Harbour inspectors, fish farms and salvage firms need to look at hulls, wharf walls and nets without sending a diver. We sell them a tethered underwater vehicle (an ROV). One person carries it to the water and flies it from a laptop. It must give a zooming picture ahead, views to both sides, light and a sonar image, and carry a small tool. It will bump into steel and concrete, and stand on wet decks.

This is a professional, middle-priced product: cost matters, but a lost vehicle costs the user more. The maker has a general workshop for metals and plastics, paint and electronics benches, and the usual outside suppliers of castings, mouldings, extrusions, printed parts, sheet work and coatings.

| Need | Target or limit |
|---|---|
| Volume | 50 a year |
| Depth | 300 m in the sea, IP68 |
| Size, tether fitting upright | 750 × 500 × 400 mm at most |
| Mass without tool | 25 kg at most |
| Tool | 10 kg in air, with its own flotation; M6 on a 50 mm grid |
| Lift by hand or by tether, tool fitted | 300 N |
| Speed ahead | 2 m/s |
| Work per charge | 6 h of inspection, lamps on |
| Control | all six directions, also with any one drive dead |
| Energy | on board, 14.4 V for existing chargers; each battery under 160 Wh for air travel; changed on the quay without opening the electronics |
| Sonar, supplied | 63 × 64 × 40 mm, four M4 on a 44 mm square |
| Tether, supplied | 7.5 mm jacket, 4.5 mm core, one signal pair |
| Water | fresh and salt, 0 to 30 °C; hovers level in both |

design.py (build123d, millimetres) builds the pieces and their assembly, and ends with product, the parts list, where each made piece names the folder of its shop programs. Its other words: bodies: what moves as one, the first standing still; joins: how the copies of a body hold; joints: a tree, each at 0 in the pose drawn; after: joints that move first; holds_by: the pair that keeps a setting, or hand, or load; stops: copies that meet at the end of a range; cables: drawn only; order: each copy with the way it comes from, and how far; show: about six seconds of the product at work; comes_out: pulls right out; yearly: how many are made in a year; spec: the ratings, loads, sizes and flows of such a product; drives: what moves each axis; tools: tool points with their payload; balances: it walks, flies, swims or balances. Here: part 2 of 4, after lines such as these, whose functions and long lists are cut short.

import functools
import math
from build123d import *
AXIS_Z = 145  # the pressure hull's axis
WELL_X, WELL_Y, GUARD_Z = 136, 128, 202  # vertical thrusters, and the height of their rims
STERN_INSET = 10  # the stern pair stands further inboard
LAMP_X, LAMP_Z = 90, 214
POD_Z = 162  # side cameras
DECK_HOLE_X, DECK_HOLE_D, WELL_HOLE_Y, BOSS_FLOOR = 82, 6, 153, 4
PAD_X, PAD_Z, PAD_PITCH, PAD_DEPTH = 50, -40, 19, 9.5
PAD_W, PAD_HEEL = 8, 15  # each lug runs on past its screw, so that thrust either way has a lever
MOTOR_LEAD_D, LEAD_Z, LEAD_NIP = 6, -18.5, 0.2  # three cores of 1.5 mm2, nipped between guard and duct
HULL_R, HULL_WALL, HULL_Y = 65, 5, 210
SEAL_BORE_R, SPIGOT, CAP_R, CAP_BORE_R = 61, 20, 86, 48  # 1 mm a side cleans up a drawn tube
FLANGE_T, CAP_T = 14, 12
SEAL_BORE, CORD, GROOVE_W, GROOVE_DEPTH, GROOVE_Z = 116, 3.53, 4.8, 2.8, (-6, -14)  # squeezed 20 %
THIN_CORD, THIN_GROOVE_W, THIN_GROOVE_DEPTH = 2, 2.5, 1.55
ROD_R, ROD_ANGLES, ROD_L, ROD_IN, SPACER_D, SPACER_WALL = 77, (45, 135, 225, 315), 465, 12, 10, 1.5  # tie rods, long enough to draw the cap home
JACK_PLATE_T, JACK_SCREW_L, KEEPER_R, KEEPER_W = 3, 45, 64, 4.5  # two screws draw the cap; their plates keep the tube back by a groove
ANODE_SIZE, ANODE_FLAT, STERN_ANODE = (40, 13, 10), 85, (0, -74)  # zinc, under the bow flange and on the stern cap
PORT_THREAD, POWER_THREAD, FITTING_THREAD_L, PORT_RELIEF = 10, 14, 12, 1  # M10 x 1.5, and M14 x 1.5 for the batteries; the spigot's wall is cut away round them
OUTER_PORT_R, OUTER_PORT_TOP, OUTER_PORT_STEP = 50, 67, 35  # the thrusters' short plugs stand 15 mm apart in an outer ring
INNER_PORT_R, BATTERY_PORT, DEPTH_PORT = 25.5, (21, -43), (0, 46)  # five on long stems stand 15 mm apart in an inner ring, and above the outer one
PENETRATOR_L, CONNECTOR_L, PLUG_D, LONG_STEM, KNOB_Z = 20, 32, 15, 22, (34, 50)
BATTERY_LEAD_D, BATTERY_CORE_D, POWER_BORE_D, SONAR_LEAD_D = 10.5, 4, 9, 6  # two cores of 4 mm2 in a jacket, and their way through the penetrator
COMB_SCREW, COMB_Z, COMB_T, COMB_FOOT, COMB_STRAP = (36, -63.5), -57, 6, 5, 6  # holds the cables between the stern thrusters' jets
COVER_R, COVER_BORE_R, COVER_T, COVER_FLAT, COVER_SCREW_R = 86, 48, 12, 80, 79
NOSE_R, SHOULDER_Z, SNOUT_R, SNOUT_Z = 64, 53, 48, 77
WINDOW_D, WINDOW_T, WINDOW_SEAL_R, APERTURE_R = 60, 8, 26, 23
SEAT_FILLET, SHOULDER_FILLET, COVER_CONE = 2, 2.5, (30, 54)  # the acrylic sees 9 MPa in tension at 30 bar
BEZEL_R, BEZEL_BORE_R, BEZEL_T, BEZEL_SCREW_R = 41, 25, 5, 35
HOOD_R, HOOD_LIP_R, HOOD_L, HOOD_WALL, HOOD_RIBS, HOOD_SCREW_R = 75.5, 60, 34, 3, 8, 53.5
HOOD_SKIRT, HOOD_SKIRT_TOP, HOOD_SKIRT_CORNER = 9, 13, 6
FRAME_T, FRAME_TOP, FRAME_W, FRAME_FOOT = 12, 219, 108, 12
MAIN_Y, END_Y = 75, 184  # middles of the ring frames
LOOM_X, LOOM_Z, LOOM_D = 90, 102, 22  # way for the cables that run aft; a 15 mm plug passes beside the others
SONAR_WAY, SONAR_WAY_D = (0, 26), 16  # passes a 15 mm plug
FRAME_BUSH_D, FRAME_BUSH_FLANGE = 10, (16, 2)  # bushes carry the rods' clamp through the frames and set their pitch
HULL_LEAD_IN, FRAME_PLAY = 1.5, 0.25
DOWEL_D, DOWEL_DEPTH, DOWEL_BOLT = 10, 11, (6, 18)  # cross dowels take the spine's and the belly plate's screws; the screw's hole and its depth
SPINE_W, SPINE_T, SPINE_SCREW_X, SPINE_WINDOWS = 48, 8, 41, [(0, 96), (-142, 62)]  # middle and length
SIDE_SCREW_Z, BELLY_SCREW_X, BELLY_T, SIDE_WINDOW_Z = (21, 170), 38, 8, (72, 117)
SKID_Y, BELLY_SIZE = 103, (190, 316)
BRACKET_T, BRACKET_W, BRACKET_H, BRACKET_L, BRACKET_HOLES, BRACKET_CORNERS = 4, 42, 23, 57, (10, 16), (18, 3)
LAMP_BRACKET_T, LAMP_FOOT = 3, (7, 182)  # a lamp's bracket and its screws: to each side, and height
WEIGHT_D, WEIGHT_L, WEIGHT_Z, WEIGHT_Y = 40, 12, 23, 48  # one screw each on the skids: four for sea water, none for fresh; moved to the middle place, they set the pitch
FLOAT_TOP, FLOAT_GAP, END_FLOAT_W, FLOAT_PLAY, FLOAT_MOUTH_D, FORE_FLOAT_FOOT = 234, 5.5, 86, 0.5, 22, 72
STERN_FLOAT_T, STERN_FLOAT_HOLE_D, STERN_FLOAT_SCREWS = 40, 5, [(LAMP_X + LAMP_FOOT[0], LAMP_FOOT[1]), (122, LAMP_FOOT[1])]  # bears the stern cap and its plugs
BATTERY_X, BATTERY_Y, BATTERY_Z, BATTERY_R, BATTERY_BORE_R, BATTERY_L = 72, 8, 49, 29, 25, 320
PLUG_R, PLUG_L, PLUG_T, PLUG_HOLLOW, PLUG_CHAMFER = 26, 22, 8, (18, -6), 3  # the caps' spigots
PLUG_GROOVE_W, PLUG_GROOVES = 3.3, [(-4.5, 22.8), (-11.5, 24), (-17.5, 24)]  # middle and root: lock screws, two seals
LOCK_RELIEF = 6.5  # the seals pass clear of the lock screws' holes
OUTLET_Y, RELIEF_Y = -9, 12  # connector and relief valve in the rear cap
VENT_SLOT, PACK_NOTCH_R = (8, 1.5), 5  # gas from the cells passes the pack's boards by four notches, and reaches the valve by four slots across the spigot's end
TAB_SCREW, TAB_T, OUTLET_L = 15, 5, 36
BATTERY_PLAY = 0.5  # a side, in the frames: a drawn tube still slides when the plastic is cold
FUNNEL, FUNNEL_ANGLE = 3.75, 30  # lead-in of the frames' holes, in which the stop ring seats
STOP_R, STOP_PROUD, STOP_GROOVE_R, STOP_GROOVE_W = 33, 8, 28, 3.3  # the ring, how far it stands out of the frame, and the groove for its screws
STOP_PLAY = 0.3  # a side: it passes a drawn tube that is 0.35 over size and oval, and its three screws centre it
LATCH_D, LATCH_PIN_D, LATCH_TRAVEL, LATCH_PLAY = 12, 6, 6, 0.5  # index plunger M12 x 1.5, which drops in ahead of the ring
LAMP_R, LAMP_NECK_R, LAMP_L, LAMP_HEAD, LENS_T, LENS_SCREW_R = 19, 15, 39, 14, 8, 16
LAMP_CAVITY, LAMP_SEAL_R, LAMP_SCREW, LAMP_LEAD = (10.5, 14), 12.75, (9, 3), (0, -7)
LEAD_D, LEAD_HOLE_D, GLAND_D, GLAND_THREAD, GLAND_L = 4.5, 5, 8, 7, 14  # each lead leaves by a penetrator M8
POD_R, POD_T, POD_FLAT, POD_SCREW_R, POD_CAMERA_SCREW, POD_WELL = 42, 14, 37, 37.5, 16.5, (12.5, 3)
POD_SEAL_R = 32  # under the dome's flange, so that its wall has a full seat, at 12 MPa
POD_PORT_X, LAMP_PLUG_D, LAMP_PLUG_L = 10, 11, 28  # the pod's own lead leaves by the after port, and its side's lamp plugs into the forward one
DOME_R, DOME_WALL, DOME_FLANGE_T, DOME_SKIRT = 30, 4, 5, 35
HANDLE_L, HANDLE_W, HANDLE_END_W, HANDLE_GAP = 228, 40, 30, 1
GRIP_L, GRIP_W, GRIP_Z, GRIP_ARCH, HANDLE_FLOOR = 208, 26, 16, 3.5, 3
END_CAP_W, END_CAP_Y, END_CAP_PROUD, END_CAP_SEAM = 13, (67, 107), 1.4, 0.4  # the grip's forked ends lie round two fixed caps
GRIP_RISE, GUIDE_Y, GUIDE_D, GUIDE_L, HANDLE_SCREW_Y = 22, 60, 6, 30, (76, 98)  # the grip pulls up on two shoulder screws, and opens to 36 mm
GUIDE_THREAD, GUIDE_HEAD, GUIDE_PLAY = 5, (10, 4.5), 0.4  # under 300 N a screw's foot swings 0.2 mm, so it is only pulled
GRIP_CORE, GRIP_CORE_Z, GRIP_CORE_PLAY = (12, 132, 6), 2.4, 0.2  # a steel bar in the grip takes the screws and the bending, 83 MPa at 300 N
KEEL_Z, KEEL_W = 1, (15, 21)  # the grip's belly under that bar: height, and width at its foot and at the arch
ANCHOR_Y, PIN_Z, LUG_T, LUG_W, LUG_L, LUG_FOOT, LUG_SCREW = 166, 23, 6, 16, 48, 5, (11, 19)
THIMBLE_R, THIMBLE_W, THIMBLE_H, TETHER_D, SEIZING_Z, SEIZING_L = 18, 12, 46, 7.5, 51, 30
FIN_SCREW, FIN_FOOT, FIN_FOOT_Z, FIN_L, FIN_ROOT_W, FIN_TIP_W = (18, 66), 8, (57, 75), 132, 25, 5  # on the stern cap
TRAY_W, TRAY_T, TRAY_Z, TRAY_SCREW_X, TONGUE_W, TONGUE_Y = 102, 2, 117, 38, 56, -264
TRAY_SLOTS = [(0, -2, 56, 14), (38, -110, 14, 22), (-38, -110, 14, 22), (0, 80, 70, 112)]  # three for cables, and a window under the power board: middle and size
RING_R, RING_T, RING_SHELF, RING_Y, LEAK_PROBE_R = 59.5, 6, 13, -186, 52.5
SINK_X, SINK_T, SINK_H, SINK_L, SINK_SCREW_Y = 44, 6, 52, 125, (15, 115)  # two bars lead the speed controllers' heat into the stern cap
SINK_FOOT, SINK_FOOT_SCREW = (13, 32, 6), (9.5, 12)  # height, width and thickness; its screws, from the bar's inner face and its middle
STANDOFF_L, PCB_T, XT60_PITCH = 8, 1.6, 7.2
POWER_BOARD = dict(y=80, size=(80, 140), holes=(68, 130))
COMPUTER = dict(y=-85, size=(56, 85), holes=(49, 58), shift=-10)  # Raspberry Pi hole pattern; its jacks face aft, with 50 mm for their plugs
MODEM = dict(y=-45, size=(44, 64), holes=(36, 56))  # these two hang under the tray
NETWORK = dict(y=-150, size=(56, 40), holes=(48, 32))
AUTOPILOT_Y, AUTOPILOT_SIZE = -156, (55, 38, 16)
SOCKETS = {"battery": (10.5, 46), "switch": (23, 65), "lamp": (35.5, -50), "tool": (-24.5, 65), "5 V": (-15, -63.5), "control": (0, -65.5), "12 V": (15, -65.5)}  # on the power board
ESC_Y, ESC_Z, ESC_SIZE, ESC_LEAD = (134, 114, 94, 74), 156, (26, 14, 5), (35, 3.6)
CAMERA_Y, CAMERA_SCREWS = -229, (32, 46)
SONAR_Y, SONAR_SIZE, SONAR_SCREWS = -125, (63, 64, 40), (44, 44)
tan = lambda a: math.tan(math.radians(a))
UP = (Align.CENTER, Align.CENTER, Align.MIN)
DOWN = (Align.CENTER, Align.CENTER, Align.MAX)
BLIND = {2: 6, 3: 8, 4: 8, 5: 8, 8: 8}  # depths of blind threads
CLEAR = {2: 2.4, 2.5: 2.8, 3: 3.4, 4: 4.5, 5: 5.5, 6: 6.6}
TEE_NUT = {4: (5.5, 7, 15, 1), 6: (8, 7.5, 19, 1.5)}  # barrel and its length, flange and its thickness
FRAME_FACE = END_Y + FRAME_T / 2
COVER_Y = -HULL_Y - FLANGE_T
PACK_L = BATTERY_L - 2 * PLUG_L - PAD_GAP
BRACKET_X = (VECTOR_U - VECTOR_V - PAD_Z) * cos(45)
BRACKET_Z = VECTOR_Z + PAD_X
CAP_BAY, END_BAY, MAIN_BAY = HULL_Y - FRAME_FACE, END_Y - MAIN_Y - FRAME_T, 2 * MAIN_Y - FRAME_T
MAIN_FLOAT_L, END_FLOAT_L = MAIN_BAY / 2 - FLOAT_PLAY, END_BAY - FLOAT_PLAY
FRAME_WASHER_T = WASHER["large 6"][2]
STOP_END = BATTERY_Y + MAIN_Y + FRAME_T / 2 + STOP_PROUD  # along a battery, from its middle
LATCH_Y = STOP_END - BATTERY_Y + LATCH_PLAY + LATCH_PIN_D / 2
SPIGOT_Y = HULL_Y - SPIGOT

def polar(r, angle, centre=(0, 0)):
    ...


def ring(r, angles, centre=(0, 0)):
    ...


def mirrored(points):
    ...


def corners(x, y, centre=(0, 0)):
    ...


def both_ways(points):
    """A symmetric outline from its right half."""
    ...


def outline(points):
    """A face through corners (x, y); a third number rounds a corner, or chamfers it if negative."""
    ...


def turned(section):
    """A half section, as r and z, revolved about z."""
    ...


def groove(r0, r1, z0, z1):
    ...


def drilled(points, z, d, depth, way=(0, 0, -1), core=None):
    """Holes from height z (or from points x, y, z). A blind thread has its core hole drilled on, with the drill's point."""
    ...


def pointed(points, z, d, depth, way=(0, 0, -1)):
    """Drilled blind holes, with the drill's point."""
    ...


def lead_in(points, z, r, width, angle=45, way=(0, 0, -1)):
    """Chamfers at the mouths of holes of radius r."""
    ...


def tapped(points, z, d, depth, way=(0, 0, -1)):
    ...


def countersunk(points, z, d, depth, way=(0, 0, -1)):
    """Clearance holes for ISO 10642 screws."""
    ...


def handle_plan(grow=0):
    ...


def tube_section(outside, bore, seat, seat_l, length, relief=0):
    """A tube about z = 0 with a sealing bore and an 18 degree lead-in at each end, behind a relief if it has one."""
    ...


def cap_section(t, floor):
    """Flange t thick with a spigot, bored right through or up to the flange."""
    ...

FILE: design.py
def hull_seal_grooves():
    """Both seals lie on the spigot. The shoulder is plain, so the tube's whole end face bears the sea's 40 kN, at 35 MPa."""
    return [groove(SEAL_BORE_R - GROOVE_DEPTH, SEAL_BORE_R, z - GROOVE_W / 2, z + GROOVE_W / 2) for z in GROOVE_Z]


FACE_SEAL_R = (SEAL_BORE + GROOVE_W) / 2  # the sea presses the ring against the groove's inner wall
COVER_SCREWS = ring(COVER_SCREW_R, range(0, 360, 60))
SINK_SCREWS = corners(SINK_X + SINK_FOOT_SCREW[0], SINK_FOOT_SCREW[1])
FIN_SCREWS, COMB_SCREWS, JACK_SCREWS = mirrored([FIN_SCREW]), mirrored([COMB_SCREW]), ring(ROD_R, (0, 180))
BOW_ANODE = (0, -ANODE_FLAT, FLANGE_T / 2)
# the stern cap's ports, as x and z from its middle; each cable has its own
MOTOR_PORTS = {name: polar(OUTER_PORT_R, OUTER_PORT_TOP - k * OUTER_PORT_STEP) for k, name in enumerate(("bow vectored", "bow vertical", "stern vertical", "stern vectored"))}
TETHER_PORT, SWITCH_PORT, TOOL_PORT, _, POD_PORT = ring(INNER_PORT_R, range(18, 360, 72))
SONAR_PORT, VENT_PORT = (0, -OUTER_PORT_R), (0, 0)
SIDE_PORTS = MOTOR_PORTS | {"pod": POD_PORT, "battery": BATTERY_PORT}
BATTERY_PORTS, CABLE_PORTS, SERVICE_PORTS = mirrored([BATTERY_PORT]), mirrored([*MOTOR_PORTS.values()]), [*mirrored([TETHER_PORT, POD_PORT]), SONAR_PORT]
PORTS = {PORT_THREAD: [*CABLE_PORTS, *SERVICE_PORTS, SWITCH_PORT, VENT_PORT, DEPTH_PORT], POWER_THREAD: BATTERY_PORTS}
RELIEFS = {d + 2 * PORT_RELIEF: [at for at in ports if math.hypot(*at) + d / 2 > CAP_BORE_R] for d, ports in PORTS.items()}
# how far aft each cable runs down from its plug, and where the thrusters' pass the comb
TURNS = {"bow vectored": 280, "bow vertical": 280, "stern vertical": 273, "stern vectored": 273, "pod": 292, "sonar": 295, "battery": 305}
COMB_X = {"bow vectored": 31, "bow vertical": MOTOR_PORTS["stern vectored"][0]} | {name: MOTOR_PORTS[name][0] for name in ("stern vertical", "stern vectored")}


def make_bow_flange():
    with BuildPart() as p:
        add(turned(cap_section(FLANGE_T, False)))
        add(hull_seal_grooves(), mode=Mode.SUBTRACT)
        add(groove(FACE_SEAL_R - GROOVE_W / 2, FACE_SEAL_R + GROOVE_W / 2, FLANGE_T - GROOVE_DEPTH, FLANGE_T), mode=Mode.SUBTRACT)
        add(drilled(ring(ROD_R, ROD_ANGLES), FLANGE_T, 6, FLANGE_T) + drilled(COVER_SCREWS, FLANGE_T, 5, FLANGE_T), mode=Mode.SUBTRACT)
        split(bisect_by=Plane.XZ.offset(ANODE_FLAT), keep=Keep.BOTTOM)
        add(tapped([BOW_ANODE], 0, 5, BLIND[5], (0, 1, 0)), mode=Mode.SUBTRACT)
    return p.part


def make_stern_cap():
    with BuildPart() as p:
        add(turned(cap_section(CAP_T, True)))
        add(hull_seal_grooves(), mode=Mode.SUBTRACT)
        add(drilled(ring(ROD_R, ROD_ANGLES), CAP_T, CLEAR[6], CAP_T), mode=Mode.SUBTRACT)
        add([hole for d, ports in RELIEFS.items() for hole in drilled(ports, 0, d, SPIGOT)], mode=Mode.SUBTRACT)
        add([hole for d, ports in PORTS.items() for hole in drilled(ports, CAP_T, d, CAP_T)], mode=Mode.SUBTRACT)
        add(drilled(FIN_SCREWS + COMB_SCREWS, CAP_T, 4, CAP_T) + drilled([*JACK_SCREWS, STERN_ANODE], CAP_T, 5, CAP_T), mode=Mode.SUBTRACT)
        add(tapped(SINK_SCREWS, -SPIGOT, 3, BLIND[3], (0, 0, 1)), mode=Mode.SUBTRACT)
    return p.part


def jack_plate_outline():
    """Slides in from the side, over two rods and into the tube's groove."""
    x, y = polar(ROD_R, ROD_ANGLES[0])
    with BuildSketch(mode=Mode.PRIVATE) as s:
        Circle(CAP_R)
        Circle(KEEPER_R + 0.2, mode=Mode.SUBTRACT)
        with Locations((x - 8, 0)):
            Rectangle(CAP_R, 2 * y + 20, align=(Align.MIN, Align.CENTER), mode=Mode.INTERSECT)
        with Locations((x - 10, y), (x - 10, -y)):
            SlotCenterToCenter(20, CLEAR[6], mode=Mode.SUBTRACT)
        fillet(s.vertices().filter_by(lambda v: abs(v.X - x) > 0.1), 1.5)
    return s.sketch


def make_jack_plate():
    with BuildPart() as p:
        extrude(jack_plate_outline(), JACK_PLATE_T)
    return p.part


def make_anode():
    with BuildPart() as p:
        Box(*ANODE_SIZE, align=UP)
        fillet(p.edges().filter_by(Axis.Y).group_by(Axis.Z)[-1], 6)
        Hole(CLEAR[5] / 2)
    return p.part


def make_cable_comb():
    """Two forks on a strap; the thrusters' cables are laid into them from astern. y = 0 on the stern cap, z = 0 on the hull's axis."""
    (x, z), face, top = COMB_SCREW, HULL_Y + CAP_T, COMB_Z + COMB_T
    inner, outer, tips = min(COMB_X.values()) - 6, max(COMB_X.values()) + 6, max(TURNS[name] for name in COMB_X) + 7 - face
    with BuildPart() as p:
        with BuildSketch(Plane.XY.offset(COMB_Z)):
            add(outline([(x - 6, 0), (x + 6, 0), (x + 6, 26, 8), (outer, 40, 8), (outer, tips, 2), (inner, tips, 2), (inner, 40, 8), (x - 6, 34, 8)]))
            with Locations([(at, TURNS[name] - face + 15) for name, at in COMB_X.items()]):
                SlotCenterToCenter(30, MOTOR_LEAD_D + 0.2, rotation=90, mode=Mode.SUBTRACT)
        extrude(amount=COMB_T)
        with BuildSketch(Plane.XZ):
            add(outline([(0, z - COMB_STRAP / 2), (x - 6, z - COMB_STRAP / 2, 2), (x - 6, z - 7, 2), (x + 6, z - 7, 3), (x + 6, top), (x - 6, top), (x - 6, z + COMB_STRAP / 2, 2), (0, z + COMB_STRAP / 2)]))
            with Locations(COMB_SCREW):
                Circle(CLEAR[4] / 2, mode=Mode.SUBTRACT)
        extrude(amount=-COMB_FOOT)
        mirror(about=Plane.YZ)
    return p.part


def cover_section():
    seat, floor = WINDOW_D / 2, SNOUT_Z - WINDOW_T
    return outline([(COVER_BORE_R, 0, -0.5), (COVER_R, 0, -0.5), (COVER_R, COVER_T, 2), (NOSE_R, COVER_T, 3), (NOSE_R, SHOULDER_Z, 2), (SNOUT_R, SHOULDER_Z, SHOULDER_FILLET), (SNOUT_R, SNOUT_Z, 7),
                    (seat, SNOUT_Z, -0.4), (seat, floor, SEAT_FILLET), (APERTURE_R, floor), (APERTURE_R, COVER_CONE[1], 4), (COVER_BORE_R, COVER_CONE[0], 20)])


BEZEL_SCREWS = ring(BEZEL_SCREW_R, range(0, 360, 90))
HOOD_SCREWS = ring(HOOD_SCREW_R, [22.5 + 90 * k for k in range(4)])


def make_clear_cover():
    floor = SNOUT_Z - WINDOW_T
    with BuildPart() as p:
        add(turned(cover_section()))
        split(bisect_by=Plane.XZ.offset(-COVER_FLAT))  # a flat clears the brow
        add(groove(WINDOW_SEAL_R - THIN_GROOVE_W / 2, WINDOW_SEAL_R + THIN_GROOVE_W / 2, floor - THIN_GROOVE_DEPTH, floor), mode=Mode.SUBTRACT)
        add(drilled(COVER_SCREWS, COVER_T, CLEAR[5], COVER_T) + tapped(BEZEL_SCREWS, SNOUT_Z, 3, BLIND[3]) + tapped(HOOD_SCREWS, SHOULDER_Z, 3, BLIND[3]), mode=Mode.SUBTRACT)
    return p.part


def make_window():
    with BuildPart() as p:
        add(turned(outline([(0, 0), (WINDOW_D / 2 - 0.1, 0, -SEAT_FILLET), (WINDOW_D / 2 - 0.1, WINDOW_T, -0.5), (0, WINDOW_T)])))
    return p.part


def bezel_section():
    return outline([(BEZEL_BORE_R, 0), (BEZEL_R, 0), (BEZEL_R, BEZEL_T, -1), (BEZEL_BORE_R, BEZEL_T, -2.5)])


def make_bezel():
    with BuildPart() as p:
        add(turned(bezel_section()))
        add(drilled(BEZEL_SCREWS, BEZEL_T, CLEAR[3], BEZEL_T), mode=Mode.SUBTRACT)
    return p.part


def make_hood():
    taper = (HOOD_R - HOOD_LIP_R) / HOOD_L
    root, inner = HOOD_R + taper * HOOD_SKIRT, SNOUT_R + 0.4
    with BuildPart() as p:
        add(turned(outline([(root, -HOOD_SKIRT), (HOOD_LIP_R, HOOD_L, 1), (HOOD_LIP_R - HOOD_WALL, HOOD_L, 0.8), (HOOD_R - HOOD_WALL - taper * HOOD_WALL, HOOD_WALL, 1.2),
                            (inner, HOOD_WALL), (inner, 0, 0.3 - SHOULDER_FILLET), (HOOD_R - HOOD_WALL, 0), (root - HOOD_WALL, -HOOD_SKIRT)])))
        # above its middle the skirt gives way to the cowl
        with BuildSketch(Plane.YZ):
            add(outline([(root, 0), (HOOD_SKIRT_TOP, 0), (HOOD_SKIRT_TOP, -HOOD_SKIRT, HOOD_SKIRT_CORNER), (0, -HOOD_SKIRT), (0, -HOOD_SKIRT - 1), (root, -HOOD_SKIRT - 1)]))
        extrude(amount=root + 1, both=True, mode=Mode.SUBTRACT)
        with BuildSketch(Plane.XZ, mode=Mode.PRIVATE) as rib:
            add(outline([(inner + 0.6, HOOD_WALL - 0.5), (HOOD_R - 2.5, HOOD_WALL - 0.5), (HOOD_LIP_R - 0.8, HOOD_L - 2), (HOOD_LIP_R - HOOD_WALL - 1, HOOD_L - 2), (inner + 0.6, HOOD_L - 10)]))
        with PolarLocations(0, HOOD_RIBS):
            add(extrude(rib.sketch, 0.8, both=True, mode=Mode.PRIVATE))
        add(drilled(HOOD_SCREWS, HOOD_WALL, CLEAR[3], HOOD_WALL), mode=Mode.SUBTRACT)
    return p.part


# ================================================================ frame
RODS = ring(ROD_R, ROD_ANGLES, (0, AXIS_Z))
SPINE_SCREWS = mirrored([(SPINE_SCREW_X, y) for y in (-END_Y, -MAIN_Y, MAIN_Y, END_Y)])
SIDE_SCREWS = mirrored([(MAIN_Y, z) for z in SIDE_SCREW_Z])
VERTICAL_SCREWS = mirrored([(WELL_X + s * PAD_PITCH / 2, GUARD_Z + PAD_Z) for s in (1, -1)])
BRACKET_SCREWS = mirrored([(BRACKET_X - inset + s * BRACKET_HOLES[0], BRACKET_Z + BRACKET_HOLES[1]) for inset in (0, STERN_INSET) for s in (1, -1)])
LAMP_FEET = mirrored([(LAMP_X + s * LAMP_FOOT[0], LAMP_FOOT[1]) for s in (1, -1)])
END_FRAME_THREADS = LAMP_FEET + mirrored(STERN_FLOAT_SCREWS[1:])  # one frame serves bow and stern
BATTERY_HOLES = mirrored([(BATTERY_X, BATTERY_Z)])
# cross dowels: their places, and where their screws enter the frame's edge, with the way in
SPINE_DOWELS, BELLY_DOWELS = mirrored([(SPINE_SCREW_X, FRAME_TOP - DOWEL_DEPTH)]), mirrored([(BELLY_SCREW_X, FRAME_FOOT + DOWEL_DEPTH)])
SPINE_BOLTS = [((x, FRAME_TOP, FRAME_T / 2), (0, -1, 0)) for x, _ in SPINE_DOWELS]
BELLY_BOLTS = [((x, FRAME_FOOT, FRAME_T / 2), (0, 1, 0)) for x, _ in BELLY_DOWELS]
DOWEL_HOLE_D, FRAME_BUSH_SEAT = DOWEL_D - 0.1, FRAME_T - FRAME_BUSH_FLANGE[1]
FRAME_BUSH_RECESS_D = FRAME_BUSH_FLANGE[0] + 0.5
FAIRING_INSERTS, INSERT_HOLE = mirrored([(DECK_HOLE_X, FRAME_TOP, FRAME_T / 2)]), (4, 10)
SIDE_THREADS, SIDE_THREAD_L = [((s * FRAME_W, z, FRAME_T / 2), (-s, 0, 0)) for s in (1, -1) for z in SIDE_SCREW_Z], 14


def ring_frame(half, holes, d):
    """An outline with the openings that all four frames have: hull, cable ways, and room for the batteries."""
    with BuildSketch(mode=Mode.PRIVATE) as s:
        add(outline(both_ways(half)))
        with Locations((0, AXIS_Z)):
            Circle(HULL_R + FRAME_PLAY, mode=Mode.SUBTRACT)
        with Locations(mirrored([(LOOM_X, LOOM_Z)])):
            Circle(LOOM_D / 2, mode=Mode.SUBTRACT)
        with Locations(holes):
            Circle(d / 2, mode=Mode.SUBTRACT)
    return s.sketch


def frame_holes(dowels, bolts):
    """The hull's lead-in, the bushes' seats, and the cross dowels' holes. The face at z = FRAME_T looks forward."""
    return [*lead_in([(0, AXIS_Z)], FRAME_T, HULL_R + FRAME_PLAY, HULL_LEAD_IN), *drilled(RODS, FRAME_T, FRAME_BUSH_D, FRAME_T), *drilled(RODS, FRAME_T, FRAME_BUSH_RECESS_D, FRAME_BUSH_FLANGE[1]),
            *drilled(dowels, FRAME_T, DOWEL_HOLE_D, FRAME_T), *(pointed([at], 0, *DOWEL_BOLT, way)[0] for at, way in bolts)]


def main_frame_outline():
    return ring_frame([(FRAME_W, FRAME_FOOT, 2), (FRAME_W, 192, 6), (92, FRAME_TOP, 4)], BATTERY_HOLES, 2 * (BATTERY_R + BATTERY_PLAY))


def make_main_frame():
    with BuildPart() as p:
        extrude(main_frame_outline(), FRAME_T)
        add(frame_holes(SPINE_DOWELS + BELLY_DOWELS, SPINE_BOLTS + BELLY_BOLTS), mode=Mode.SUBTRACT)
        add(lead_in(BATTERY_HOLES, FRAME_T, BATTERY_R + BATTERY_PLAY, FUNNEL, FUNNEL_ANGLE) + drilled([SONAR_WAY], FRAME_T, SONAR_WAY_D, FRAME_T), mode=Mode.SUBTRACT)
        add(pointed(FAIRING_INSERTS, 0, *INSERT_HOLE, (0, -1, 0)) + [tapped([at], 0, 5, SIDE_THREAD_L, way)[0] for at, way in SIDE_THREADS], mode=Mode.SUBTRACT)
    return p.part


def end_frame_outline():
    """Its arms back the whole of a vertical thruster's lugs."""
    heel = GUARD_Z + PAD_Z - PAD_HEEL - 2
    return ring_frame([(30, 56, 40), (60, 76), (106, 76, 5), (106, 118, 12), (132, heel, 6), (152, heel, 4), (160, 152, 6), (185, 152, 6), (185, 192, 4), (95, 192, 12), (60, FRAME_TOP, 12)],
                      BATTERY_HOLES, 2 * STOP_R + 2)


def make_end_frame():
    with BuildPart() as p:
        extrude(end_frame_outline(), FRAME_T)
        add(frame_holes(SPINE_DOWELS, SPINE_BOLTS), mode=Mode.SUBTRACT)
        add(drilled(VERTICAL_SCREWS, FRAME_T, CLEAR[3], FRAME_T) + drilled(BRACKET_SCREWS, FRAME_T, TEE_NUT[4][0], FRAME_T) + drilled(END_FRAME_THREADS, FRAME_T, 4, FRAME_T), mode=Mode.SUBTRACT)
    return p.part


def frame_bush_section():
    bore, shank, (flange, t) = CLEAR[6] / 2, FRAME_BUSH_D / 2 + 0.04, FRAME_BUSH_FLANGE
    return outline([(bore, 0), (shank, 0, -0.3), (shank, FRAME_BUSH_SEAT), (flange / 2, FRAME_BUSH_SEAT), (flange / 2, FRAME_BUSH_SEAT + t), (bore, FRAME_BUSH_SEAT + t, -0.6)])


def make_frame_bush():
    with BuildPart() as p:
        add(turned(frame_bush_section()))
    return p.part


POD_MOUNTS = ring(POD_SCREW_R, (0, 180))
WEIGHT_HOLES, LATCH_HOLES = [(k * WEIGHT_Y, WEIGHT_Z) for k in (-1, 0, 1)], mirrored([(LATCH_Y, BATTERY_Z)])  # one plate serves both sides


def side_plate_outline():
    """Skid and tower, as y and z, with a window for the cables."""
    y = MAIN_Y + FRAME_T / 2
    with BuildSketch(mode=Mode.PRIVATE) as s:
        add(outline(both_ways([(y + 12, 0, 14), (y + 16, 32, 20), (SKID_Y, 42, 6), (SKID_Y, 60, 8), (y, 64, 8), (y, 182, 6), (46, POD_Z + POD_R, 20)])))
        with Locations((0, sum(SIDE_WINDOW_Z) / 2)):
            RectangleRounded(MAIN_BAY - 2, SIDE_WINDOW_Z[1] - SIDE_WINDOW_Z[0], 15, mode=Mode.SUBTRACT)
    return s.sketch


def make_side_plate():
    with BuildPart() as p:
        extrude(side_plate_outline(), FRAME_T)
        add(drilled(SIDE_SCREWS, FRAME_T, CLEAR[5], FRAME_T) + drilled(WEIGHT_HOLES, FRAME_T, TEE_NUT[6][0], FRAME_T) + drilled(LATCH_HOLES, FRAME_T, LATCH_D, FRAME_T), mode=Mode.SUBTRACT)
        add(countersunk([(x, POD_Z) for x, _ in POD_MOUNTS], 0, 4, FRAME_T, (0, 0, 1)), mode=Mode.SUBTRACT)
    return p.part


BELLY_SCREWS = corners(BELLY_SCREW_X, MAIN_Y)
SONAR_MOUNTS = corners(SONAR_SCREWS[0] / 2, SONAR_SCREWS[1] / 2, (0, SONAR_Y))
PAYLOAD_HOLES = corners(25, 50) + [(25, 0), (-25, 0)]  # M6 on a 50 mm grid


def belly_plate_outline():
    with BuildSketch(mode=Mode.PRIVATE) as s:
        RectangleRounded(*BELLY_SIZE, 24)
        with GridLocations(2 * BATTERY_X, 50, 2, 3):
            SlotOverall(36, 16, rotation=90, mode=Mode.SUBTRACT)  # drains
    return s.sketch


def make_belly_plate():
    with BuildPart() as p:
        extrude(belly_plate_outline(), BELLY_T)
        add(countersunk(BELLY_SCREWS, 0, 5, BELLY_T, (0, 0, 1)) + countersunk(SONAR_MOUNTS, 0, 4, BELLY_T, (0, 0, 1)) + drilled(PAYLOAD_HOLES, BELLY_T, TEE_NUT[6][0], BELLY_T), mode=Mode.SUBTRACT)
    return p.part


HANDLE_SCREWS, GUIDES = [(0, s * y) for y in HANDLE_SCREW_Y for s in (1, -1)], [(0, GUIDE_Y), (0, -GUIDE_Y)]
INSERT_L = 8
LUG_SCREWS = corners(THIMBLE_W / 2 + LUG_SCREW[0], LUG_SCREW[1], (0, ANCHOR_Y))


def spine_outline():
    """Carries the pull of handle and tether into all four frames."""
    x, wide, end = SPINE_W / 2, SPINE_SCREW_X + 10, FRAME_FACE
    arm = lambda y: [(x, y - 10, 6), (wide, y - 10, 4), (wide, y + 10, 4), (x, y + 10, 6)]
    with BuildSketch(mode=Mode.PRIVATE) as s:
        add(outline(both_ways([(wide, -end - 4, 4), *arm(-END_Y)[2:], *arm(-MAIN_Y), *arm(MAIN_Y), *arm(END_Y)[:2], (wide, end + 4, 4)])))
        with Locations(GUIDES):
            Circle(GUIDE_HEAD[0] / 2 + 1, mode=Mode.SUBTRACT)
        for y, length in SPINE_WINDOWS:
            with Locations((0, y)):
                SlotOverall(length, SPINE_W - 20, rotation=90, mode=Mode.SUBTRACT)
    return s.sketch


def make_spine():
    with BuildPart() as p:
        extrude(spine_outline(), SPINE_T)
        add(countersunk(SPINE_SCREWS, SPINE_T, 5, SPINE_T) + countersunk(HANDLE_SCREWS, 0, 4, SPINE_T, (0, 0, 1)) + drilled(LUG_SCREWS, SPINE_T, 4, SPINE_T), mode=Mode.SUBTRACT)
    return p.part


def spacer(length):
    with BuildPart() as p:
        Cylinder(SPACER_D / 2, length, align=UP)
        Hole(SPACER_D / 2 - SPACER_WALL)
    return p.part


def make_cap_spacer():
    return spacer(CAP_BAY)


def make_end_spacer():
    return spacer(END_BAY - FRAME_WASHER_T)


def make_main_spacer():
    return spacer(MAIN_BAY - FRAME_WASHER_T)


def float_outline(width, shoulder, foot, battery_r):
    """Hugs one side of the hull and its battery, clear of the spine and the cables."""
    under, way = FRAME_TOP - 0.5, (LOOM_X - LOOM_D / 2 - 2, LOOM_Z + LOOM_D / 2 + 3)
    step = [(way[0], way[1], 11), (width, way[1], 3)] if width > LOOM_X else [(way[0], way[1] - 4, 11), (width, way[1] + 6, 3)]
    with BuildSketch(mode=Mode.PRIVATE) as s:
        add(outline([(FLOAT_GAP, foot, 3), (56, foot, 2), (way[0], BATTERY_Z + 8), *step, (width, 192, 10), (shoulder, FLOAT_TOP, 3), (62, FLOAT_TOP, 3), (56, under, 11), (FLOAT_GAP, under, 3)]))
        with Locations((0, AXIS_Z)):
            Circle(HULL_R + FRAME_PLAY, mode=Mode.SUBTRACT)
        with Locations(BATTERY_HOLES[0]):
            Circle(battery_r, mode=Mode.SUBTRACT)
        with Locations((SONAR_WAY_D / 2 - 11, SONAR_WAY[1])):
            Circle(11, mode=Mode.SUBTRACT)
    return s.sketch


def main_float_outline():
    """Its foot clears the payload's screws."""
    return float_outline(FRAME_W - 0.5, 102, FRAME_FOOT + 4, BATTERY_R + 1.5)


def fore_float_outline():
    """Its foot stands over the sonar, at the height that makes the vehicle float level."""
    return float_outline(END_FLOAT_W, 69, FORE_FLOAT_FOOT, STOP_R + 1)


def aft_float_outline():
    return float_outline(END_FLOAT_W, 69, FRAME_FOOT + 1, BATTERY_R + 1.5)


FLOAT_HOLES, FLOAT_HOLE_D = [at for at in RODS if at[0] > 0], SPACER_D + 0.5


def float_block(section, length):
    """The holes' mouths lead it onto the rods, and clear the frames' washers."""
    with BuildPart() as p:
        extrude(section, length)
        add(drilled(FLOAT_HOLES, length, FLOAT_HOLE_D, length), mode=Mode.SUBTRACT)
        for z, way in ((length, -1), (0, 1)):
            add(lead_in(FLOAT_HOLES, z, FLOAT_HOLE_D / 2, (FLOAT_MOUTH_D - FLOAT_HOLE_D) / 2, way=(0, 0, way)), mode=Mode.SUBTRACT)
    return p.part


def make_main_float():
    return float_block(main_float_outline(), MAIN_FLOAT_L)


def make_fore_float():
    return float_block(fore_float_outline(), END_FLOAT_L)


def make_aft_float():
    return float_block(aft_float_outline(), END_FLOAT_L)


def stern_float_outline():
    """Fills a stern quarter between the cap, the thruster's bracket and the deck."""
    with BuildSketch(mode=Mode.PRIVATE) as s:
        add(outline([(86, 170, 3), (133, 170, 3), (133, 198, 7), (158, 198, 2), (158, 205, 3), (135, 218, 10), (110, 225, 10), (60, 225, 3), (60, 214, 3)]))
    return s.sketch


def make_stern_float():
    with BuildPart() as p:
        extrude(stern_float_outline(), STERN_FLOAT_T)
        add(drilled(STERN_FLOAT_SCREWS, STERN_FLOAT_T, STERN_FLOAT_HOLE_D, STERN_FLOAT_T), mode=Mode.SUBTRACT)
    return p.part

def weight_section():
    return outline([(CLEAR[6] / 2, 0), (WEIGHT_D / 2, 0, -1), (WEIGHT_D / 2, WEIGHT_L, -1), (CLEAR[6] / 2, WEIGHT_L)])


def make_trim_weight():
    with BuildPart() as p:
        add(turned(weight_section()))
    return p.part


# ================================================================ batteries
def battery_tube_section():
    return tube_section(BATTERY_R, BATTERY_BORE_R, PLUG_R, PLUG_L + 1, BATTERY_L, LOCK_RELIEF)


STOP_SCREW_Z = STOP_END - STOP_PROUD / 2
STOP_SCREWS = [((*polar(STOP_R, a), STOP_SCREW_Z), (*polar(-1, a), 0)) for a in (90, 210, 330)]
LOCK_Z = BATTERY_L / 2 + PLUG_GROOVES[0][0]
LOCK_HOLES = [((0, s * BATTERY_R, z), (0, -s, 0)) for z in (LOCK_Z, -LOCK_Z) for s in (1, -1)]


def make_battery_tube():
    with BuildPart() as p:
        add(turned(battery_tube_section()))
        add(groove(STOP_GROOVE_R, BATTERY_R, STOP_SCREW_Z - STOP_GROOVE_W / 2, STOP_SCREW_Z + STOP_GROOVE_W / 2), mode=Mode.SUBTRACT)
        add([drilled([at], 0, 3, 6, way)[0] for at, way in LOCK_HOLES], mode=Mode.SUBTRACT)
    return p.part


def stop_ring_section():
    """Its cone seats in the first frame's lead-in, and pushes the latch's pin aside on the way."""
    bore = BATTERY_R + STOP_PLAY
    cone = lambda r: (r, STOP_END - STOP_PROUD - (BATTERY_R + BATTERY_PLAY + FUNNEL - r) / tan(FUNNEL_ANGLE))
    tip = cone(bore + 0.5)
    return outline([(bore, tip[1]), tip, cone(STOP_R), (STOP_R, STOP_END, -0.3), (bore, STOP_END, -0.3)])


def make_stop_ring():
    with BuildPart() as p:
        add(turned(stop_ring_section()))
        add([drilled([at], 0, 3, 6, way)[0] for at, way in STOP_SCREWS], mode=Mode.SUBTRACT)
    return p.part


def make_latch_body():
    with BuildPart() as p:
        with BuildSketch():
            RegularPolygon(7, 6, major_radius=False)
        extrude(amount=5)
        add(turned(outline([(0, 0), (LATCH_D / 2, 0), (LATCH_D / 2, -FRAME_T, -0.9), (0, -FRAME_T)])))
        Hole(LATCH_PIN_D / 2 + 0.03)
    return p.part


def make_latch_pin():
    r, tip = LATCH_PIN_D / 2, -FRAME_T - LATCH_TRAVEL
    with BuildPart() as p:
        add(turned(outline([(0, tip), (r, tip, -0.5), (r, 5), (7.5, 5), (7.5, 12, 4), (12.5, 16, 1.5), (12.5, 21, 3), (0, 21)])))
    return p.part


def battery_cap_section():
    return outline([(0, PLUG_T), (BATTERY_R, PLUG_T, -PLUG_CHAMFER), (BATTERY_R, 0), (PLUG_R - 0.05, 0), (PLUG_R - 0.05, -PLUG_L, -0.8), (PLUG_HOLLOW[0], -PLUG_L), (*PLUG_HOLLOW, 1), (0, PLUG_HOLLOW[1])])


def battery_cap():
    with BuildPart(mode=Mode.PRIVATE) as p:
        add(turned(battery_cap_section()))
        add([groove(root, PLUG_R, z - PLUG_GROOVE_W / 2, z + PLUG_GROOVE_W / 2) for z, root in PLUG_GROOVES], mode=Mode.SUBTRACT)
    return p.part


TAB_SCREWS = [(0, TAB_SCREW), (0, -TAB_SCREW)]
REAR_CAP_PORTS = [(OUTLET_Y, POWER_THREAD), (RELIEF_Y, PORT_THREAD)]


def make_battery_front_cap():
    with BuildPart() as p:
        add(battery_cap())
        add(tapped(TAB_SCREWS, PLUG_T, 4, BLIND[4]), mode=Mode.SUBTRACT)
    return p.part


def make_battery_rear_cap():
    with BuildPart() as p:
        add(battery_cap())
        add([drilled([(0, y)], PLUG_T, d, PLUG_T - PLUG_HOLLOW[1])[0] for y, d in REAR_CAP_PORTS], mode=Mode.SUBTRACT)
        with Locations((0, 0, -PLUG_L)), PolarLocations(0, 2, 0, 180):
            Box(2 * BATTERY_R, *VENT_SLOT, align=UP, mode=Mode.SUBTRACT)
    return p.part


def make_pull_tab():
    with BuildPart() as p:
        with BuildSketch():
            SlotOverall(2 * TAB_SCREW + 13, 13, rotation=90)
            SlotOverall(44, 13)
        extrude(amount=TAB_T)
        with BuildSketch(Plane.XZ):
            add(outline(both_ways([(20, 2), (20, 27, 12)])))
            with Locations((0, 14)):
                SlotOverall(26, 14, mode=Mode.SUBTRACT)
        extrude(amount=4, both=True)
        add(drilled(TAB_SCREWS, TAB_T, CLEAR[4], TAB_T), mode=Mode.SUBTRACT)
    return p.part


def make_battery_pack():
    """Sixteen 18650 cells, four by four, between nickel-strip boards; the protection board is the last."""
    cell, gap = 65, 1.5
    with BuildPart() as p:
        for k in range(4):
            with Locations((0, 0, k * (cell + gap) - PACK_L)):
                Cylinder(BATTERY_BORE_R - 0.4, gap, align=UP)
                with Locations((0, 0, gap)), GridLocations(18.5, 18.5, 2, 2):
                    Cylinder(9, cell, align=UP)
        Cylinder(BATTERY_BORE_R - 0.4, PACK_L - 4 * (cell + gap), align=DOWN)
        with PolarLocations(BATTERY_BORE_R - 0.4, 4):
            Cylinder(PACK_NOTCH_R, PACK_L, align=DOWN, mode=Mode.SUBTRACT)
    return p.part


def make_battery_connector():
    with BuildPart() as p:
        with BuildSketch():
            RegularPolygon(9.5, 6, major_radius=False)
        extrude(amount=6)
        add(turned(outline([(0, -16), (POWER_THREAD / 2, -16, -0.8), (POWER_THREAD / 2, 0), (9, 0), (9, OUTLET_L - 10, 2), (7, OUTLET_L), (0, OUTLET_L)])))
    return p.part


# ================================================================ lamps and side cameras
def lamp_section():
    (bore, depth), neck = LAMP_CAVITY, LAMP_L - LAMP_HEAD
    return outline([(0, 0), (LAMP_NECK_R, 0, -0.5), (LAMP_NECK_R, neck, 1), (LAMP_R, neck, -1), (LAMP_R, LAMP_L, -0.3), (bore, LAMP_L), (bore, LAMP_L - depth), (0, LAMP_L - depth)])


LENS_SCREWS = ring(LENS_SCREW_R, (40, 160, 280))
LAMP_SCREWS = mirrored([LAMP_SCREW])
LAMP_BAND = (LAMP_R - 1, LAMP_L - 8, LAMP_L - 6)  # groove round the head: radius, from, to
LAMP_GROOVE = (2, 1.15)  # width and depth for a 1.5 mm cord


def make_lamp_body():
    with BuildPart() as p:
        add(turned(lamp_section()))
        add(groove(LAMP_BAND[0], LAMP_R, *LAMP_BAND[1:]), mode=Mode.SUBTRACT)
        add(groove(LAMP_SEAL_R - LAMP_GROOVE[0] / 2, LAMP_SEAL_R + LAMP_GROOVE[0] / 2, LAMP_L - LAMP_GROOVE[1], LAMP_L), mode=Mode.SUBTRACT)
        add(tapped(LENS_SCREWS, LAMP_L, 2, BLIND[2]) + tapped(LAMP_SCREWS, 0, 3, BLIND[3], (0, 0, 1)), mode=Mode.SUBTRACT)
        add(tapped([LAMP_LEAD], 0, GLAND_D, BLIND[GLAND_D], (0, 0, 1)) + drilled([LAMP_LEAD], LAMP_L - LAMP_CAVITY[1], LEAD_HOLE_D, LAMP_L), mode=Mode.SUBTRACT)
    return p.part


def make_lamp_lens():
    with BuildPart() as p:
        Cylinder(LAMP_R, LENS_T, align=UP)
        add(drilled(LENS_SCREWS, LENS_T, CLEAR[2], LENS_T), mode=Mode.SUBTRACT)
    return p.part


def make_led_module():
    """The lead comes up through a notch in the board, to the pads on its face."""
    with BuildPart() as p:
        with BuildSketch():
            Circle(LAMP_CAVITY[0] - 0.3)
            with Locations((0, LAMP_LEAD[1] - 2)):
                SlotCenterToCenter(4, LEAD_D, rotation=90, mode=Mode.SUBTRACT)
        extrude(amount=PCB_T)
        Cylinder(2.8, 3, align=UP)
        with Locations((0, 0, 3)):
            Sphere(2.4, arc_size1=0, align=None)
    return p.part


def make_reflector():
    """A thin bowl, with room for the wires behind it."""
    r, h = LAMP_CAVITY[0] - 0.2, LAMP_CAVITY[1] - PCB_T
    with BuildPart() as p:
        with BuildSketch(Plane.XZ):
            with BuildLine():
                Polyline((r, h - 1), (r, h), (r - 0.8, h))
                RadiusArc((r - 0.8, h), (3.4, 0), 40)
                Line((3.4, 0), (4.4, 0))
                RadiusArc((r, h - 1), (4.4, 0), 40)
            make_face()
        revolve(axis=Axis.Z)
    return p.part


def lamp_bracket_outline():
    foot = LAMP_FOOT[1] - LAMP_Z
    with BuildSketch(mode=Mode.PRIVATE) as s:
        add(outline(both_ways([(LAMP_NECK_R, foot - 7, 4), (LAMP_NECK_R, 12, 10)])))
        with Locations(LAMP_LEAD):
            Circle(GLAND_D - 0.5, mode=Mode.SUBTRACT)
        with Locations(LAMP_SCREWS):
            Circle(CLEAR[3] / 2, mode=Mode.SUBTRACT)
        with Locations(mirrored([(LAMP_FOOT[0], foot)])):
            Circle(CLEAR[4] / 2, mode=Mode.SUBTRACT)
    return s.sketch


def make_lamp_bracket():
    with BuildPart() as p:
        extrude(lamp_bracket_outline(), LAMP_BRACKET_T)
    return p.part


def pod_section():
    return outline([(0, 0), (POD_R, 0, -0.5), (POD_R, POD_T, -0.5), (POD_WELL[0], POD_T), POD_WELL, (0, POD_WELL[1])])


DOME_SCREWS = ring(POD_SCREW_R, ROD_ANGLES)
POD_CAMERA_SCREWS = ring(POD_CAMERA_SCREW, (0, 180))
POD_PORTS, POD_LEAD_L = mirrored([(POD_PORT_X, -POD_FLAT, POD_T / 2)]), POD_FLAT - 3


def make_pod_base():
    with BuildPart() as p:
        add(turned(pod_section()))
        add(groove(POD_SEAL_R - THIN_GROOVE_W / 2, POD_SEAL_R + THIN_GROOVE_W / 2, POD_T - THIN_GROOVE_DEPTH, POD_T), mode=Mode.SUBTRACT)
        add(drilled(DOME_SCREWS, POD_T, 3, POD_T) + drilled(POD_MOUNTS, POD_T, 4, POD_T) + tapped(POD_CAMERA_SCREWS, POD_T, 2, BLIND[2]), mode=Mode.SUBTRACT)
        split(bisect_by=Plane.XZ.offset(POD_FLAT), keep=Keep.BOTTOM)
        add(tapped(POD_PORTS, 0, GLAND_D, BLIND[GLAND_D], (0, 1, 0)) + pointed(POD_PORTS, 0, LEAD_HOLE_D, POD_LEAD_L, (0, 1, 0)), mode=Mode.SUBTRACT)
    return p.part


def make_dome():
    inner = DOME_R - DOME_WALL
    with BuildPart() as p:
        with BuildSketch(Plane.XZ):
            with BuildLine():
                Polyline((inner, DOME_SKIRT), (inner, 0), (POD_R, 0), (POD_R, DOME_FLANGE_T), (DOME_R, DOME_FLANGE_T), (DOME_R, DOME_SKIRT))
                CenterArc((0, DOME_SKIRT), DOME_R, 0, 90)
                CenterArc((0, DOME_SKIRT), inner, 0, 90)
                Line((0, DOME_SKIRT + inner), (0, DOME_SKIRT + DOME_R))
            make_face()
        revolve(axis=Axis.Z)
        add(drilled(DOME_SCREWS, DOME_FLANGE_T, CLEAR[3], DOME_FLANGE_T), mode=Mode.SUBTRACT)
    return p.part


def small_fitting(section):
    """An M8 fitting with its face seal under a 12 mm hexagon."""
    with BuildPart() as p:
        with BuildSketch():
            RegularPolygon(6, 6, major_radius=False)
        extrude(amount=5)
        add(turned(outline([(0, -GLAND_THREAD), (GLAND_D / 2, -GLAND_THREAD, -0.7), (GLAND_D / 2, 0), *section])))
    return p.part


def make_lead_penetrator():
    """Its nut squeezes a rubber cone onto the jacket."""
    with BuildPart() as p:
        add(small_fitting([(5.5, 0), (5.5, GLAND_L, 2), (0, GLAND_L)]))
        Hole(LEAD_D / 2)
    return p.part


def make_lamp_connector():
    """With its plug, whose sleeve stands clear below the penetrator beside it."""
    r = LAMP_PLUG_D / 2
    return small_fitting([(4.5, 0), (4.5, GLAND_L - 2), (r, GLAND_L - 2), (r, LAMP_PLUG_L - 4, 1), (3.5, LAMP_PLUG_L), (0, LAMP_PLUG_L)])


def make_side_camera():
    with BuildPart() as p:
        add(turned(outline([(0, 0), (20, 0), (20, 3), (12, 3), (12, 22), (17, 28), (17, 36, 3), (9, 38), (9, 45, 6), (0, 45)])))
        add(drilled(POD_CAMERA_SCREWS, 3, CLEAR[2], 3) + drilled(POD_CAMERA_SCREWS, 10, 5, 40, (0, 0, 1)), mode=Mode.SUBTRACT)
    return p.part


# ================================================================ handle and tether anchor
def grip_back(lift=0):
    """The grip's arched back from its end to its middle, as y and z."""
    return [(GRIP_L / 2, 5 + lift, 3), (78, 9.5 + lift, 80), (0, 11.5 + lift, 900)]


def end_cap_plan(grow=0):
    with BuildSketch(mode=Mode.PRIVATE) as s:
        with GridLocations(0, sum(END_CAP_Y) + 20, 1, 2):
            SlotOverall(END_CAP_Y[1] + 20 - END_CAP_Y[0] + 2 * grow, END_CAP_W + 2 * grow, rotation=90)
    return s.sketch


def make_handle_base():
    nose = END_CAP_Y[1]
    with BuildPart(mode=Mode.PRIVATE) as caps:  # each runs down the end in a round nose
        with BuildSketch(Plane.YZ):
            with Locations((0, GRIP_Z)):
                add(outline(both_ways([(nose + 4, -10), (nose, 4.5 + END_CAP_PROUD, 7), *grip_back(END_CAP_PROUD)[1:]])))
        extrude(amount=END_CAP_W, both=True)
        extrude(end_cap_plan(), 2 * GRIP_Z, mode=Mode.INTERSECT)
        fillet([e for e in caps.edges() if e.center().Z > GRIP_Z + 4 and abs(e.center().X) > 1], 1.2)
    with BuildPart() as p:
        extrude(handle_plan(), 7)
        fillet(p.faces().sort_by(Axis.Z)[-1].edges(), 1.5)
        for way in (1, -1):
            with BuildSketch(Plane.XY.offset(6)):
                with Locations((0, way * 78)):
                    RectangleRounded(GRIP_W + 2, 62, 6)
            with BuildSketch(Plane.XY.offset(GRIP_Z)):
                with Locations((0, way * 78)):
                    RectangleRounded(GRIP_W - 1, 54, 6)
            loft(ruled=True)
        with BuildSketch(Plane.YZ):
            add(outline(both_ways([(44, HANDLE_FLOOR, 8), (53, GRIP_Z + 1)])))  # room for the fingers
        extrude(amount=HANDLE_W, both=True, mode=Mode.SUBTRACT)
        add(caps.part)
        # the guides' bores, whose ledges stop the grip, and heat-set inserts
        add(drilled(GUIDES, GRIP_Z, GUIDE_D + 2 * GUIDE_PLAY, GRIP_Z) + drilled(GUIDES, 0, GUIDE_HEAD[0] + 1, GRIP_Z + GRIP_CORE_Z - GUIDE_L + GRIP_RISE, (0, 0, 1)), mode=Mode.SUBTRACT)
        add(drilled(HANDLE_SCREWS, 0, 5, INSERT_L + 2, (0, 0, 1)), mode=Mode.SUBTRACT)
    return p.part


def make_handle_grip():
    y = GRIP_L / 2
    with BuildPart() as p:
        with BuildSketch(Plane.YZ):
            add(outline(both_ways([(50, GRIP_ARCH, 4), (54, 0), (y, 0), *grip_back()])))
        extrude(amount=GRIP_W / 2, both=True)
        chamfer([e for e in p.edges() if abs(e.center().X) > 1 and (e.center().Z > 4.6 or abs(e.center().Y) > y - 0.5)], 2)
        fillet(p.edges().filter_by(Axis.Y).filter_by_position(Axis.Z, GRIP_ARCH - 0.1, GRIP_ARCH + 0.1).filter_by_position(Axis.Y, -1, 1), 2.5)
        extrude(end_cap_plan(END_CAP_SEAM), GRIP_Z, mode=Mode.SUBTRACT)
        with BuildSketch(Plane.XZ):
            add(outline(both_ways([(KEEL_W[0] / 2, KEEL_Z, 4), (KEEL_W[1] / 2, GRIP_ARCH), (KEEL_W[1] / 2, GRIP_ARCH + 1)])))
        extrude(amount=GUIDE_Y - GUIDE_D, both=True)
        # a tunnel from fork to fork takes the core, and the screws' shoulders locate it
        with Locations((0, 0, GRIP_CORE_Z)):
            Box(GRIP_CORE[0] + 2 * GRIP_CORE_PLAY, GRIP_L, GRIP_CORE[2] + 2 * GRIP_CORE_PLAY, align=UP, mode=Mode.SUBTRACT)
        add(drilled(GUIDES, 0, CLEAR[GUIDE_D], GRIP_CORE_Z, (0, 0, 1)), mode=Mode.SUBTRACT)
    return p.part


def make_grip_core():
    with BuildPart() as p:
        Box(*GRIP_CORE, align=UP)
        add(drilled(GUIDES, 0, GUIDE_THREAD, GRIP_CORE[2], (0, 0, 1)), mode=Mode.SUBTRACT)
    return p.part


def lug_outline():
    """As y and z."""
    return outline(both_ways([(LUG_L / 2, 0), (LUG_L / 2, LUG_FOOT), (14.5, LUG_FOOT, 3.5), (7.5, PIN_Z + 9, 8)]))


def make_anchor_lug():
    with BuildPart() as p:
        extrude(Plane.YZ * lug_outline(), LUG_T, dir=(1, 0, 0))
        Box(LUG_W, LUG_L, LUG_FOOT, align=(Align.MIN, Align.CENTER, Align.MIN))
        add(drilled([(0, 0, PIN_Z)], 0, CLEAR[6], LUG_T, (1, 0, 0)), mode=Mode.SUBTRACT)
        add(drilled([(LUG_SCREW[0], s * LUG_SCREW[1]) for s in (1, -1)], LUG_FOOT, CLEAR[4], LUG_FOOT), mode=Mode.SUBTRACT)
    return p.part


THIMBLE_NECK = 5.5  # from the middle to each leg of the tether, at the top


def make_thimble():
    def drop(inset):
        with BuildSketch(Plane.YZ, mode=Mode.PRIVATE) as s:
            Circle(THIMBLE_R - inset)
            slope = math.degrees(math.atan((THIMBLE_R - THIMBLE_NECK) / THIMBLE_H))
            add(outline(both_ways([polar(THIMBLE_R - inset, slope), (THIMBLE_NECK - inset, THIMBLE_H)])))
        return s.sketch

    with BuildPart() as p:
        extrude(drop(-0.5), THIMBLE_W / 2, both=True)
        extrude(drop(-2) - drop(TETHER_D / 2 + 0.3), TETHER_D / 2 + 0.2, both=True, mode=Mode.SUBTRACT)
        with BuildSketch(Plane.YZ):
            Circle(CLEAR[6] / 2)
            add(outline(both_ways([(8, 12, 2), (0, 40, 1.5)])))
        extrude(amount=THIMBLE_W, both=True, mode=Mode.SUBTRACT)
    return p.part


def make_seizing():
    """Binds the tether's two legs above the thimble."""
    with BuildPart() as p:
        for k in range(5):
            with BuildSketch(Plane.XY.offset(k * SEIZING_L / 5)):
                SlotOverall(31 + k % 2, 19 + k % 2, rotation=90)
            extrude(amount=SEIZING_L / 5)
        add(drilled([(0, THIMBLE_NECK), (0, -THIMBLE_NECK)], SEIZING_L, TETHER_D + 0.5, SEIZING_L), mode=Mode.SUBTRACT)
    return p.part


# ================================================================ inside the hull
board_holes = lambda board: corners(board["holes"][0] / 2, board["holes"][1] / 2, (0, board["y"] + board.get("shift", 0)))
RING_SCREWS = mirrored([(TRAY_SCREW_X, RING_Y + RING_SHELF)])
TRAY_SCREWS = mirrored([(SINK_X + SINK_T / 2, SPIGOT_Y - y) for y in SINK_SCREW_Y])
CAMERA_MOUNTS = corners(CAMERA_SCREWS[0] / 2, CAMERA_SCREWS[1] / 2, (0, CAMERA_Y))
HANGING_POSTS = board_holes(MODEM) + board_holes(NETWORK)


def tray_outline():
    x, front, back = TRAY_W / 2, RING_Y + RING_T, SPIGOT_Y - 8
    with BuildSketch(mode=Mode.PRIVATE) as s:
        add(outline(both_ways([(TONGUE_W / 2, TONGUE_Y, 8), (TONGUE_W / 2, front, 1), (x, front, 2), (x, back, 2), (SINK_X - 6, back, 2), (SINK_X - 6, back - 28, 5)])))
        with Locations(RING_SCREWS + TRAY_SCREWS + CAMERA_MOUNTS):
            Circle(CLEAR[3] / 2, mode=Mode.SUBTRACT)
        with Locations(board_holes(POWER_BOARD) + board_holes(COMPUTER) + HANGING_POSTS):
            Circle(2.1, mode=Mode.SUBTRACT)
        for x, y, *size in TRAY_SLOTS:
            with Locations((x, y)):
                RectangleRounded(*size, 5, mode=Mode.SUBTRACT)
    return s.sketch


def make_tray():
    with BuildPart() as p:
        extrude(tray_outline(), TRAY_T)
    return p.part


def make_tray_ring():
    """Carries the tray's nose in the tube."""
    shelf = TRAY_Z - AXIS_Z
    with BuildPart() as p:
        add(turned(outline([(46, 0), (RING_R, 0, -1.5), (RING_R, RING_T, -0.5), (46, RING_T)])))
        with Locations(mirrored([(TRAY_SCREW_X, shelf, 0)])):
            Box(16, 9, RING_SHELF + 6, align=(Align.CENTER, Align.MAX, Align.MIN))
        add(drilled(mirrored([(TRAY_SCREW_X, shelf, RING_SHELF)]), 0, 2.3, 9, (0, -1, 0)), mode=Mode.SUBTRACT)
    return p.part


SINK_FOOT_HOLES = mirrored([(SINK_FOOT_SCREW[1], 0, SINK_FOOT_SCREW[0])])
SINK_THREADS = [((s * SINK_H / 2, y, SINK_T / 2), (-s, 0, 0)) for s in (1, -1) for y in SINK_SCREW_Y]  # one bar serves both sides


def make_heat_sink():
    """Lies on its inner face; its foot, at y = 0, is screwed to the stern cap's spigot with thermal paste."""
    height, width, thick = SINK_FOOT
    with BuildPart() as p:
        Box(SINK_H, SINK_L, SINK_T, align=(Align.CENTER, Align.MIN, Align.MIN))
        Box(width, thick, height, align=(Align.CENTER, Align.MIN, Align.MIN))
        add(drilled(SINK_FOOT_HOLES, 0, CLEAR[3], thick, (0, 1, 0)) + [tapped([at], 0, 3, BLIND[3], way)[0] for at, way in SINK_THREADS], mode=Mode.SUBTRACT)
    return p.part


def circuit_board(board, screw, parts=()):
    """A board on four screws; parts are blocks x, y, length, width, height."""
    with BuildPart() as p:
        with BuildSketch():
            RectangleRounded(*board["size"], 3)
            with Locations((0, board.get("shift", 0))), GridLocations(*board["holes"], 2, 2):
                Circle(screw / 2 + 0.1, mode=Mode.SUBTRACT)
        extrude(amount=PCB_T)
        for x, y, *size in parts:
            with Locations((x, y, PCB_T)):
                Box(*size, align=UP)
    return p.part


def make_power_board():
    wires = mirrored([(ESC_LEAD[0], y - POWER_BOARD["y"] + s * ESC_LEAD[1]) for y in ESC_Y for s in (1, -1)])
    pins = mirrored([(SOCKETS["battery"][0] + s * XT60_PITCH / 2, SOCKETS["battery"][1]) for s in (1, -1)])
    with BuildPart() as p:
        add(circuit_board(POWER_BOARD, 3))
        add(drilled(wires, PCB_T, 3, PCB_T) + drilled(pins, PCB_T, 4.5, PCB_T), mode=Mode.SUBTRACT)
    return p.part


def make_computer():
    return circuit_board(COMPUTER, 2.5, [(0, -4, 24, 24, 9), (18, 33, 16, 19, 13), (0, 33, 14, 19, 15), (-18, 33, 14, 19, 15), (-24.5, -10, 5, 50, 8)])


def make_modem():
    return circuit_board(MODEM, 3, [(0, 0, 30, 22, 10), (0, 23, 16, 18, 13), (0, -24, 16, 10, 10)])


def make_network_switch():
    return circuit_board(NETWORK, 3, [(0, 0, 12, 12, 2), (20, 0, 8, 20, 6), (-20, 0, 8, 20, 6), (0, -15, 28, 7, 6)])


def block(size, radius, threads=()):
    """A bought case standing on z = 0, with tapped holes (points, thread, depth) in its base."""
    with BuildPart() as p:
        Box(*size, align=UP)
        fillet(p.edges().filter_by(Axis.Z), radius)
        if threads:
            add(drilled(threads[0], 0, *threads[1:], (0, 0, 1)), mode=Mode.SUBTRACT)
    return p.part


def make_autopilot():
    return block(AUTOPILOT_SIZE, 4)


def make_speed_controller():
    return block(ESC_SIZE, 1)


def make_leak_probe():
    return block((14, 8, 3), 1)


SONAR_THREADS = (corners(SONAR_SCREWS[0] / 2, SONAR_SCREWS[1] / 2), 4, 10)
CAMERA_THREADS = (corners(CAMERA_SCREWS[0] / 2, CAMERA_SCREWS[1] / 2), 3, 6)


def make_sonar():
    return block(SONAR_SIZE, 8, SONAR_THREADS)


def make_camera():
    """Its lens lies on the hull's axis, 2 mm behind the window."""
    axis, front = AXIS_Z - TRAY_Z - TRAY_T, COVER_Y - SNOUT_Z + WINDOW_T + 2 - CAMERA_Y
    with BuildPart() as p:
        add(block((48, 70, 2 * axis), 4, CAMERA_THREADS))
        with Locations(Plane((0, 0, axis), z_dir=(0, -1, 0))):
            add(turned(outline([(0, 30), (21, 30), (21, -front, -1), (17, -front), (14, -front - 3), (0, -front - 1.5)])))
    return p.part


def cap_fitting(section, thread=PORT_THREAD, hexagon=16):
    """A fitting with its face seal under a hexagon."""
    with BuildPart() as p:
        with BuildSketch():
            RegularPolygon(hexagon / 2, 6, major_radius=False, rotation=30)
        extrude(amount=6)
        add(turned(outline([(0, -FITTING_THREAD_L), (thread / 2, -FITTING_THREAD_L, -0.8), (thread / 2, 0), *section])))
    return p.part


def make_penetrator():
    """The jacket is sealed in its head; the two cores go on through the thread."""
    with BuildPart() as p:
        add(cap_fitting([(9, 0), (9, PENETRATOR_L, 2), (0, PENETRATOR_L)], POWER_THREAD, 19))
        Hole(POWER_BORE_D / 2)
        add(drilled([(0, 0)], PENETRATOR_L, BATTERY_LEAD_D, PENETRATOR_L - 2), mode=Mode.SUBTRACT)
    return p.part
